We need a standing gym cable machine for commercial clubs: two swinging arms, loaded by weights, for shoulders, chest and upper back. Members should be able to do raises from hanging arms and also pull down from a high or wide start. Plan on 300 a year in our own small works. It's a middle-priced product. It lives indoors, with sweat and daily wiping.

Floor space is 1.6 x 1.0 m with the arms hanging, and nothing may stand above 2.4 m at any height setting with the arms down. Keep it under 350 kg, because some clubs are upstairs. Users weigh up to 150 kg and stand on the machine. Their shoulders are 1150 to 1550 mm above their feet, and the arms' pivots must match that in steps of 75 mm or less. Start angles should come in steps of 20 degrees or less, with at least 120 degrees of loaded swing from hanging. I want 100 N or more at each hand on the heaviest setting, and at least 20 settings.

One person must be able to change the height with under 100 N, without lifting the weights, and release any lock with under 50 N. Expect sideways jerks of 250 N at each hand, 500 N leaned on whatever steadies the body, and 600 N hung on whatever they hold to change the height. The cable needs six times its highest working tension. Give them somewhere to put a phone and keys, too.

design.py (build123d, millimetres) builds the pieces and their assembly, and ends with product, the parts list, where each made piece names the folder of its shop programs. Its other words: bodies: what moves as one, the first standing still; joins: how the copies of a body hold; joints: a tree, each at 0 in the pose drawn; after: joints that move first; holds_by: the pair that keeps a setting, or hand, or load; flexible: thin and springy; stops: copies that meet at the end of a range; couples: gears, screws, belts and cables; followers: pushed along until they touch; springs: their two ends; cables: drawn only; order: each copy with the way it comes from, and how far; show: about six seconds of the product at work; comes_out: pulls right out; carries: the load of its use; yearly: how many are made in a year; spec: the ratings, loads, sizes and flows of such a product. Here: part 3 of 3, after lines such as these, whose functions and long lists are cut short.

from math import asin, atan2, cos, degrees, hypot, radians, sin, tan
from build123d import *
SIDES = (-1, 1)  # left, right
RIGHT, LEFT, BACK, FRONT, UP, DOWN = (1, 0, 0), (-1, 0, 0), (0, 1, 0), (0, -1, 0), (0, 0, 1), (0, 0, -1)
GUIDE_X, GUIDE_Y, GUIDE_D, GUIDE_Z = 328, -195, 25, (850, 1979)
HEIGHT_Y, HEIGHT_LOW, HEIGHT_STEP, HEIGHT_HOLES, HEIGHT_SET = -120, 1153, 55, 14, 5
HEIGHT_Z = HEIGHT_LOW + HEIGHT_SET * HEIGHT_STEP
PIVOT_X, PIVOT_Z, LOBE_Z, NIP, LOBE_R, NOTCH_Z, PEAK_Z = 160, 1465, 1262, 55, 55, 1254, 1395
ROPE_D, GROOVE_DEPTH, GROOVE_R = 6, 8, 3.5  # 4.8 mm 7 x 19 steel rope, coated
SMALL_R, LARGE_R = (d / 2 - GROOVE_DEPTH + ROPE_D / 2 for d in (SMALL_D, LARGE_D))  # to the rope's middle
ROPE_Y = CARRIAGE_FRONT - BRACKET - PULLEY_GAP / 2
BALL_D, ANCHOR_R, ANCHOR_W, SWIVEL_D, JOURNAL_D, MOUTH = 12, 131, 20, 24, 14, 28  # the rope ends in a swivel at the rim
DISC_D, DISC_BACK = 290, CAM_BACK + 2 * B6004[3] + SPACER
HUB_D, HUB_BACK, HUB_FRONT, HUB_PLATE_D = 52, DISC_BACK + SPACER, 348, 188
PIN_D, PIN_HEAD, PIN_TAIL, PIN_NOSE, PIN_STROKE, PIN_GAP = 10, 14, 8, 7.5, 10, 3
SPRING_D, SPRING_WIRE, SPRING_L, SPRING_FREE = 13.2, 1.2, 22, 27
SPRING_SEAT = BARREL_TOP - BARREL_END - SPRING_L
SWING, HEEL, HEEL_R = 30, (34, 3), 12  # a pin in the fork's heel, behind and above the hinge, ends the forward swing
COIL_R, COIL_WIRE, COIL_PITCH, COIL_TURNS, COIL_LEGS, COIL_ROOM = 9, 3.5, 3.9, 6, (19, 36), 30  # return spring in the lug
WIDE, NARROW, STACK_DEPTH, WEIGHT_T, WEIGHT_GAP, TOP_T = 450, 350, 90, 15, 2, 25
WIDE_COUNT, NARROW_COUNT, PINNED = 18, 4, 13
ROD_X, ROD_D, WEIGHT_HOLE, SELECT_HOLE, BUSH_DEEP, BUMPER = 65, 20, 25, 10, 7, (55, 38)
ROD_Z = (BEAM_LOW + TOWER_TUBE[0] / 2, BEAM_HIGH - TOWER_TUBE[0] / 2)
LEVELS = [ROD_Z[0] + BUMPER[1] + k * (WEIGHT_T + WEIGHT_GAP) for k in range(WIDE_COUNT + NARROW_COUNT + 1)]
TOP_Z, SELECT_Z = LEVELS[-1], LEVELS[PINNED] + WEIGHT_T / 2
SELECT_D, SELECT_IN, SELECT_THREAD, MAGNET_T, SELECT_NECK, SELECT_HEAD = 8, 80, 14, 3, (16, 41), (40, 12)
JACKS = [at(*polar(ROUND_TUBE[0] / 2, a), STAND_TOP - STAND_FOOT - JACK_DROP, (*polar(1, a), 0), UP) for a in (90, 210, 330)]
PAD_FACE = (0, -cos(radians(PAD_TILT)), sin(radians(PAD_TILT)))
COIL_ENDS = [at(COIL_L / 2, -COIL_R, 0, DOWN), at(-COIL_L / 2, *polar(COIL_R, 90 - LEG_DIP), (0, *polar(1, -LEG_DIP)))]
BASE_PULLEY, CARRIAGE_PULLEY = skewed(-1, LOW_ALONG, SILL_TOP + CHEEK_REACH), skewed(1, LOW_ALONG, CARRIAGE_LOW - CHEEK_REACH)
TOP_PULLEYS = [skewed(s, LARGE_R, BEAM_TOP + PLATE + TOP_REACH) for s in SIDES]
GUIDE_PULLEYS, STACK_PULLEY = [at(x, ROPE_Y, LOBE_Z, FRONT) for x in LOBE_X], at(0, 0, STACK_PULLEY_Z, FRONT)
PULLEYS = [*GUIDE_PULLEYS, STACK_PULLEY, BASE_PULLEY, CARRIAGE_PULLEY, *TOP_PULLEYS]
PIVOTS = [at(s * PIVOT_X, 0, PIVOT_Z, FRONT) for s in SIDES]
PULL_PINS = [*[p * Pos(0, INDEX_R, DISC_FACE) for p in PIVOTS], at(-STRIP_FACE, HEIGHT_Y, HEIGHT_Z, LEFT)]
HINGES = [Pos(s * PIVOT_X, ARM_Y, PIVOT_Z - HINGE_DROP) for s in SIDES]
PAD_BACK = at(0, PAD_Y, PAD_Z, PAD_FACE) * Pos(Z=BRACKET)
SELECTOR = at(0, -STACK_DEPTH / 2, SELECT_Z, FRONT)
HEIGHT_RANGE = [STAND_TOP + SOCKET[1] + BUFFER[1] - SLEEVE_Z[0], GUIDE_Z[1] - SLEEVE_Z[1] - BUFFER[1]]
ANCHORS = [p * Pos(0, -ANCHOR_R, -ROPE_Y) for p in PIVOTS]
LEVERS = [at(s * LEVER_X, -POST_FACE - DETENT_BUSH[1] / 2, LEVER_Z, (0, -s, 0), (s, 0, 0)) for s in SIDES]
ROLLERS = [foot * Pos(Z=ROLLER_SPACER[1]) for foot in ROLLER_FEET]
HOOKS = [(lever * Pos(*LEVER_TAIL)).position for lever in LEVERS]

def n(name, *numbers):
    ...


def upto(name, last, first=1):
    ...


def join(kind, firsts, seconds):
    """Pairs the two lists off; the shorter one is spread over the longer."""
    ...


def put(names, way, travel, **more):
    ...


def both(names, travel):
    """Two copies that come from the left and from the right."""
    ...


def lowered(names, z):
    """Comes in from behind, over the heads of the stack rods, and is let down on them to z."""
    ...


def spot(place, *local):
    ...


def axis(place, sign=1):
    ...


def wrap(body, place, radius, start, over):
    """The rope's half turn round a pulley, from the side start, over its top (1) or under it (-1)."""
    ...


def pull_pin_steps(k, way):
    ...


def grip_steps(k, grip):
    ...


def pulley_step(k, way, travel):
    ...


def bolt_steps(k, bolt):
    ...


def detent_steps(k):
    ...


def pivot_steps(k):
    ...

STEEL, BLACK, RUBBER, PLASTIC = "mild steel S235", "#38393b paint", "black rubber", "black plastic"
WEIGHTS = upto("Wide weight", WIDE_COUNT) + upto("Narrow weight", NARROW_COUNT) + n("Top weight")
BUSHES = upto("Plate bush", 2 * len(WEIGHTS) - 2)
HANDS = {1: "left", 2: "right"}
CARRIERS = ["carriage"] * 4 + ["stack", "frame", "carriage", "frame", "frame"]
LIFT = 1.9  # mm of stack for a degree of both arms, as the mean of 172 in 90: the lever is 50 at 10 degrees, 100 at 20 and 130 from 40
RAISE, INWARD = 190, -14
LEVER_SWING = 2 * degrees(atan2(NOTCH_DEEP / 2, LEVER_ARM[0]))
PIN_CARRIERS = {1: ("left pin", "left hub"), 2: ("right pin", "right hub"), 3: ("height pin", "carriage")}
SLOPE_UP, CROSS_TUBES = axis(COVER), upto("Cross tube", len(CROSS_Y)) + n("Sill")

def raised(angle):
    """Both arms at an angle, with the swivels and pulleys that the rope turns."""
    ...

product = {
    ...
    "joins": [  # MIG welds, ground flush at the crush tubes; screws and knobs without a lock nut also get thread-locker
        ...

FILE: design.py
        *[pair for sleeve in upto("Sleeve", 2) for pair in join("weld", [sleeve], ["Pulley tube-1", "Pivot tube-1"])],
        *join("weld", n("Pivot tube"), upto("Pivot shaft", 2) + ["Pad post-1", "Gas lug-2"]), *join("weld", n("Pad arm"), ["Pad post-1", "Pad plate-1"]),
        *join("weld", n("Pulley tube"), ["Handle-1", *upto("Carriage cheek", 2)]), *join("weld", n("Latch bracket"), ["Sleeve-1", "Pin barrel-3"]),
        *join("snap", n("Circlip", 1, 3, 2, 4), upto("Sleeve", 2)), ["Post plug-1", "Pad post-1", "press"],
        *join("press", upto("Tee nut", 2), n("Pad board")), *join("glue", ["Pad foam-1", "Pad cover-1"], n("Pad board")),  # the cover's hem is stapled too
        *join("press", upto("Arm grip", 2) + n("Handle grip"), upto("Arm", 2) + n("Handle")),
        *[pair for post in upto("Detent post", 2) for pair in join("weld", [post], ["Pulley tube-1", "Pivot tube-1"])],

        *join("weld", upto("Cam hub", 2), upto("Index disc", 2)), *join("press", upto("Pivot outer ring", 8), ["Cam hub-1", "Hub-1", "Cam hub-2", "Hub-2"]),
        *join("weld", upto("Stop block", 2), upto("Hub plate", 2)), *join("press", upto("Stop sleeve", 2), n("Hinge pin", 3, 4)),
        *join("glue", upto("Scale", 2), upto("Index disc", 2)), *join("weld", upto("Hub", 2), upto("Hub plate", 2)), *join("weld", upto("Hub", 2), upto("Hinge lug", 2)),
        *join("weld", upto("Hub plate", 2), upto("Pin barrel", 2)), *join("press", upto("Hinge bush", 4), upto("Hinge lug", 2)),
        *join("weld", upto("Fork", 2), upto("Arm flange", 2)), *join("weld", upto("Arm flange", 2), upto("Arm", 2)),  # the arm's seam is welded through, and its toe ground, against fatigue
        *join("rests", BUSHES, WEIGHTS[:-1]), *join("snap", upto("Guide sleeve", 2), n("Top weight")), *join("press", n("Spring pin"), ["Top weight-1", "Stem-1"]),
        *join("rests", WEIGHTS[:1], upto("Bumper", 2)), *join("rests", WEIGHTS[1:PINNED], BUSHES[:2 * PINNED - 2]), *join("rests", WEIGHTS[PINNED + 1:], BUSHES[2 * PINNED:]),
        *join("weld", n("Yoke base"), upto("Yoke cheek", 2)), ["Selector magnet-1", "Selector knob-1", "glue"],
    ],
    "joints": [
        {"name": "height", "type": "slide", "on": "frame", "moves": "carriage", "at": [GUIDE_X, GUIDE_Y, HEIGHT_Z], "axis": UP, "range": HEIGHT_RANGE,
         "after": {"height pin": PIN_STROKE}, "holds_by": ["Plunger-3", "Height strip-1"]},  # the gas spring's push, within 50 N of the carriage's 446, is not listed
        # a cam turns as far the other way, for arms pinned high and pulled down; that lifts the stack just the same
        *[joint for (k, hand), s, pivot, hinge, lever, roller in zip(HANDS.items(), SIDES, PIVOTS, HINGES, LEVERS, ROLLERS) for joint in (
            {"name": f"{hand} raise", "type": "hinge", "on": "carriage", "moves": f"{hand} cam", "at": spot(pivot, 0, 0, DISC_BACK), "axis": [0, -s, 0], "range": [0, RAISE], "holds_by": "hand"},
            {"name": f"{hand} start", "type": "hinge", "on": f"{hand} cam", "moves": f"{hand} hub", "at": spot(pivot, 0, 0, HUB_BACK), "axis": [0, -s, 0], "range": [INWARD, RAISE],
             "after": {f"{hand} pin": PIN_STROKE}, "holds_by": n("Plunger", k) + n("Index disc", k)},
            {"name": f"{hand} swing", "type": "hinge", "on": f"{hand} hub", "moves": f"{hand} arm", "at": spot(hinge), "axis": LEFT, "range": [0, SWING]},
            {"name": f"{hand} swivel", "type": "hinge", "on": f"{hand} cam", "moves": f"{hand} swivel", "at": spot(ANCHORS[k - 1]), "axis": [0, s, 0], "holds_by": "load"},
            {"name": f"{hand} detent", "type": "hinge", "on": "carriage", "moves": f"{hand} detent", "at": spot(lever), "axis": axis(lever), "range": [0, LEVER_SWING]},
            {"name": f"{hand} roller", "type": "hinge", "on": f"{hand} detent", "moves": f"{hand} roller", "at": spot(roller), "axis": axis(roller)})],
        *[{"name": pin, "type": "slide", "on": body, "moves": pin, "at": spot(place), "axis": axis(place), "range": [0, PIN_STROKE]}
          for (pin, body), place in zip(PIN_CARRIERS.values(), PULL_PINS)],
        {"name": "stack", "type": "slide", "on": "frame", "moves": "stack", "at": [ROD_X, 0, TOP_Z], "axis": UP, "range": [0, LIFT * RAISE]},
        {"name": "selector", "type": "slide", "on": "stack", "moves": "selector", "at": spot(SELECTOR), "axis": FRONT, "range": [0, SELECT_IN + 5], "comes_out": True},  # its magnet holds it in
        *[{"name": f"pulley {k}", "type": "hinge", "on": body, "moves": f"pulley {k}", "at": spot(place), "axis": axis(place)} for k, (body, place) in enumerate(zip(CARRIERS, PULLEYS), 1)],
    ],
    "stops": [
        {"joint": "height", "at": HEIGHT_RANGE[0], "between": ["Sleeve-1", "Guide buffer-1"]},
        {"joint": "height", "at": HEIGHT_RANGE[1], "between": ["Guide buffer-3", "Left bracket-1"]},
        *[{"joint": pin, "at": end, "between": n(piece, k) + n("Pin barrel", k)} for k, (pin, _) in PIN_CARRIERS.items() for end, piece in ((0, "Pin knob"), (PIN_STROKE, "Plunger"))],
        *[{"joint": f"{hand} swing", "at": 0, "between": n("Fork", k) + n("Arm buffer", k)} for k, hand in HANDS.items()],
        *[{"joint": f"{hand} swing", "at": SWING, "between": n("Stop sleeve", k) + n("Stop block", k)} for k, hand in HANDS.items()],
        {"joint": "stack", "at": 0, "between": [WEIGHTS[PINNED], BUSHES[2 * PINNED - 1]]},
        {"joint": "selector", "at": 0, "between": ["Selector magnet-1", WEIGHTS[PINNED]]},
    ],
    "couples": [  # the arms are free of each other, and one alone lifts the stack half as far; here both work evenly
        {"follows": "stack", "drive": "left raise", "ratio": LIFT, "cable": True}, {"follows": "right raise", "drive": "stack", "ratio": 1 / LIFT, "cable": True}],
    "followers": [{"joint": f"{hand} detent", "between": n("Roller outer ring", k) + n("Cam", k), "toward": -1} for k, hand in HANDS.items()],
    "springs": [
        *[{"copy": f"Pin spring-{k}", "from": [pin, spot(place, 0, 0, SPRING_SEAT)], "to": [body, spot(place, 0, 0, SPRING_SEAT + SPRING_L)]}
          for (k, (pin, body)), place in zip(PIN_CARRIERS.items(), PULL_PINS)],
        *[{"copy": f"Return spring-{k}", "from": [f"{hand} hub", spot(hinge * COIL_ENDS[0], 0, 0, COIL_LEGS[0])], "to": [f"{hand} arm", spot(hinge * COIL_ENDS[1], 0, 0, COIL_LEGS[1])]}
          for (k, hand), hinge in zip(HANDS.items(), HINGES)],
        {"copy": "Detent spring-1", "from": ["left detent", list(HOOKS[0])], "to": ["right detent", list(HOOKS[1])]}],
    "cables": [{"d": ROPE_D, "finish": PLASTIC, "through": [  # it winds into the cams' grooves, and is laid in before the keepers
        ["left cam", spot(ANCHORS[0]), DOWN], ["left swivel", spot(ANCHORS[0], 0, -SWIVEL_D / 2, 0), DOWN], ["carriage", [-PIVOT_X, ROPE_Y, LOBE_Z], DOWN],
        *wrap("frame", BASE_PULLEY, LARGE_R, 1, -1), *wrap("frame", TOP_PULLEYS[0], LARGE_R, 1, 1), *wrap("stack", STACK_PULLEY, SMALL_R, -1, -1),
        *wrap("frame", TOP_PULLEYS[1], LARGE_R, -1, 1), *wrap("carriage", CARRIAGE_PULLEY, LARGE_R, -1, -1),
        ["carriage", [PIVOT_X, ROPE_Y, LOBE_Z], UP], ["right swivel", spot(ANCHORS[1], 0, -SWIVEL_D / 2, 0), UP], ["right cam", spot(ANCHORS[1]), UP]]}],
    "order": [
        {"group": "base", "steps": [
            {"put": CROSS_TUBES}, put(upto("Stand tube", 2) + upto("Base cheek", 2) + n("Gas lug"), UP, 60),
            *both(upto("Side rail", 2), 20), put(upto("Front leg", 2), FRONT, 20), put(upto("Foot plate", 2), DOWN, 20), put(upto("Joint plate", 2), UP, 160),
            put(upto("Shoe", 2), DOWN, 20), put(upto("Rail plug", 2), BACK, 25), *both(upto("Rivet nut", 4), 20)]},
        {"group": "tower", "steps": [
            {"put": upto("Beam", 2)}, *both(upto("Upright", 2), 20), put(n("Foot plate", 3, 4), DOWN, 20), put(upto("End plate", 2), UP, 20),
            put(upto("Crush tube", 10), RIGHT, 55), put(upto("Crush tube", 14, 11), UP, 55), put(n("Pulley deck"), UP, 20), put(upto("Top cheek", 4), UP, 20),
            put(n("Shoe", 3, 4), DOWN, 20), put(upto("Rivet nut", 12, 5), BACK, 20)]},
        {"put": ["@base"]}, put(["@tower"], BACK, 200),
        put(upto("Shim washer", 4), BACK, 70), *both(upto("Joint bolt", 4), 80), put(n("Frame nut", 1, 2), RIGHT, 20), put(n("Frame nut", 3, 4), LEFT, 20),
        {"group": "rod 1", "steps": [{"put": n("Stack rod", 1)}, put(n("Rod pin", 1), DOWN, 30)]}, {"put": ["@rod 1"], "path": [[0, 0, 40], [0, 130, 0]]},
        {"group": "rod 2", "steps": [{"put": n("Stack rod", 2)}, put(n("Rod pin", 2), DOWN, 30)]}, {"put": ["@rod 2"], "path": [[0, 0, 40], [0, 130, 0]]},
        lowered(upto("Bumper", 2), ROD_Z[0]),
        *[step for k, z in enumerate(LEVELS[:-1]) for step in (lowered([WEIGHTS[k]], z), lowered(BUSHES[2 * k:2 * k + 2], z + WEIGHT_T))],
        {"group": "head", "steps": [{"put": n("Top weight")}, put(upto("Guide sleeve", 2), UP, 30)]}, lowered(["@head"], TOP_Z),
        put(upto("Rod spacer", 2), BACK, 70), put(upto("Rod screw", 2), UP, 175), put(upto("Rope bush", 2), UP, 15),
        put(n("Stem"), UP, 430), put(n("Spring pin"), FRONT, 85), put(n("Adjuster nut", 2), UP, 10),
        {"group": "yoke", "steps": [{"put": n("Yoke base")}, put(n("Yoke cheek", 1), BACK, 10), put(n("Yoke cheek", 2), FRONT, 10),
                                    put(n("Adjuster bolt"), UP, 70), put(n("Adjuster nut", 1), DOWN, 60)]},
        put(["@yoke"], UP, 40), pulley_step(5, UP, 110), *bolt_steps(5, n("Pulley bolt", 1)),
        pulley_step(8, UP, 145), *bolt_steps(8, n("Pulley bolt", 2)), pulley_step(9, UP, 145), *bolt_steps(9, n("Pulley bolt", 3)),
        pulley_step(6, UP, 140), put(n("Cap", 3), axis(BASE_PULLEY), 10), *bolt_steps(6, n("Cap bolt", 1)),
        put(upto("Rod socket", 2), UP, 65), *[put(n("Jack screw", k, k + 3), axis(jack), 15) for k, jack in enumerate(JACKS, 1)],
        put(upto("Guide buffer", 2), UP, 20), put(upto("Guide rod", 2), UP, 80),
        {"group": "carriage", "steps": [
            {"put": ["Pulley tube-1", "Pivot tube-1"]}, put(upto("Detent post", 2), BACK, 40), put(n("Handle"), DOWN, 90), put(upto("Carriage cheek", 2), DOWN, 20), put(n("Gas lug", 2), BACK, 20), put(upto("Pivot shaft", 2), FRONT, 60),
            put(upto("Short crush tube", 4), FRONT, 45), put(n("Pad post"), UP, 20), put(n("Pad arm"), FRONT, 20), put(n("Pad plate"), FRONT, 20), *both(upto("Sleeve", 2), 30), put(n("Latch bracket"), LEFT, 20),
            put(n("Pin barrel", 3), LEFT, 30), put(n("Linear bearing", 1, 2), DOWN, 70), put(n("Linear bearing", 3, 4), UP, 70),
            put(n("Circlip", 1, 2), DOWN, 10), put(n("Circlip", 3, 4), UP, 10), put(n("Post plug"), UP, 20),
            *pull_pin_steps(3, LEFT), *grip_steps(3, n("Handle grip")),
            pulley_step(7, DOWN, 145), put(n("Cap", 4), axis(CARRIAGE_PULLEY), 10), *bolt_steps(7, n("Cap bolt", 2))]},
        put(["@carriage"], UP, 800), put(n("Guide buffer", 3, 4), UP, 460),
        put(n("Left bracket"), BACK, 260, aside={"Plunger-3": [-PIN_STROKE, 0, 0], "Pin knob-3": [-PIN_STROKE, 0, 0]}), put(n("Right bracket"), BACK, 260),
        put(n("Height strip"), BACK, 110, aside={"Plunger-3": [-PIN_STROKE, 0, 0], "Pin knob-3": [-PIN_STROKE, 0, 0]}), put(upto("Strip screw", 3), LEFT, 15),
        *both(upto("Frame bolt", 6), 75), put(n("Frame nut", 5, 6, 7), RIGHT, 20), put(n("Frame nut", 8, 9, 10), LEFT, 20),
        put(upto("Plain washer", 2), UP, 10), put(upto("Guide screw", 2), UP, 30),  # these and the jack screws are tightened with the carriage run to each end
        put(["Gas spring body-1", "Gas spring rod-1"], BACK, 30), put(upto("Gas screw", 2), BACK, 30),  # strapped shorter by its spare stroke, and fitted with the carriage at the top
        *detent_steps(1), *detent_steps(2), put(n("Lobed plate", 1), FRONT, 140), *[pulley_step(k, FRONT, 50) for k in (1, 2, 3, 4)], put(n("Lobed plate", 2), FRONT, 100),
        put(upto("Lobe bolt", 4), FRONT, 105), put(upto("Pulley nut", 4), BACK, 20),
        *pivot_steps(1), *pivot_steps(2), put(n("Detent spring"), BACK, 60),
        {"group": "pad", "steps": [{"put": n("Pad board")}, put(upto("Tee nut", 2), PAD_FACE, 15), put(n("Pad foam"), PAD_FACE, 10), put(n("Pad cover"), PAD_FACE, 50)]},
        put(["@pad"], PAD_FACE, 20), put(upto("Pad screw", 2), axis(PAD_BACK, -1), 25),
        put(n("Platform"), UP, 60), put(upto("Skirt washer", 4), DOWN, 25), *both(upto("Platform screw", 4), 15), put(n("Shroud"), BACK, 20), put(upto("Shroud screw", 8), BACK, 15),
        put(n("Top cover"), SLOPE_UP, 150), put(upto("Cover screw", 4), SLOPE_UP, 15), put(n("Wide tray") + upto("Narrow tray", 2), SLOPE_UP, 35), put(n("Instruction panel"), FRONT, 10),
        {"group": "selector", "steps": [{"put": n("Selector knob")}, put(n("Selector pin"), BACK, 20), put(n("Selector magnet"), BACK, 90)]}, put(["@selector"], FRONT, 90),
    ],
    "show": [
        {"move": raised(90), "seconds": 1.4}, {"move": raised(0), "seconds": 1.2},
        {"move": {"height pin": PIN_STROKE}, "seconds": 0.3}, {"move": {"height": 2 * HEIGHT_STEP}, "seconds": 0.7}, {"move": {"height pin": 0}, "seconds": 0.2},
        {"move": raised(100), "seconds": 1.4}, {"move": raised(0), "seconds": 1.2},
    ],
    "carries": [{"on": ["Platform-1"], "newtons": 1500}],
    "spec": {  # at a grip, twice the pull of the full stack
             "size": [1430, 890, 1990], "grams": 322000,
             "loads": [{"on": "Arm grip-1", "newtons": 250, "way": LEFT}, {"on": "Arm grip-2", "newtons": 250, "way": RIGHT}, {"on": "Pad cover-1", "newtons": 500, "way": BACK},
                       {"on": "Handle grip-1", "newtons": 600, "way": DOWN}]},
}
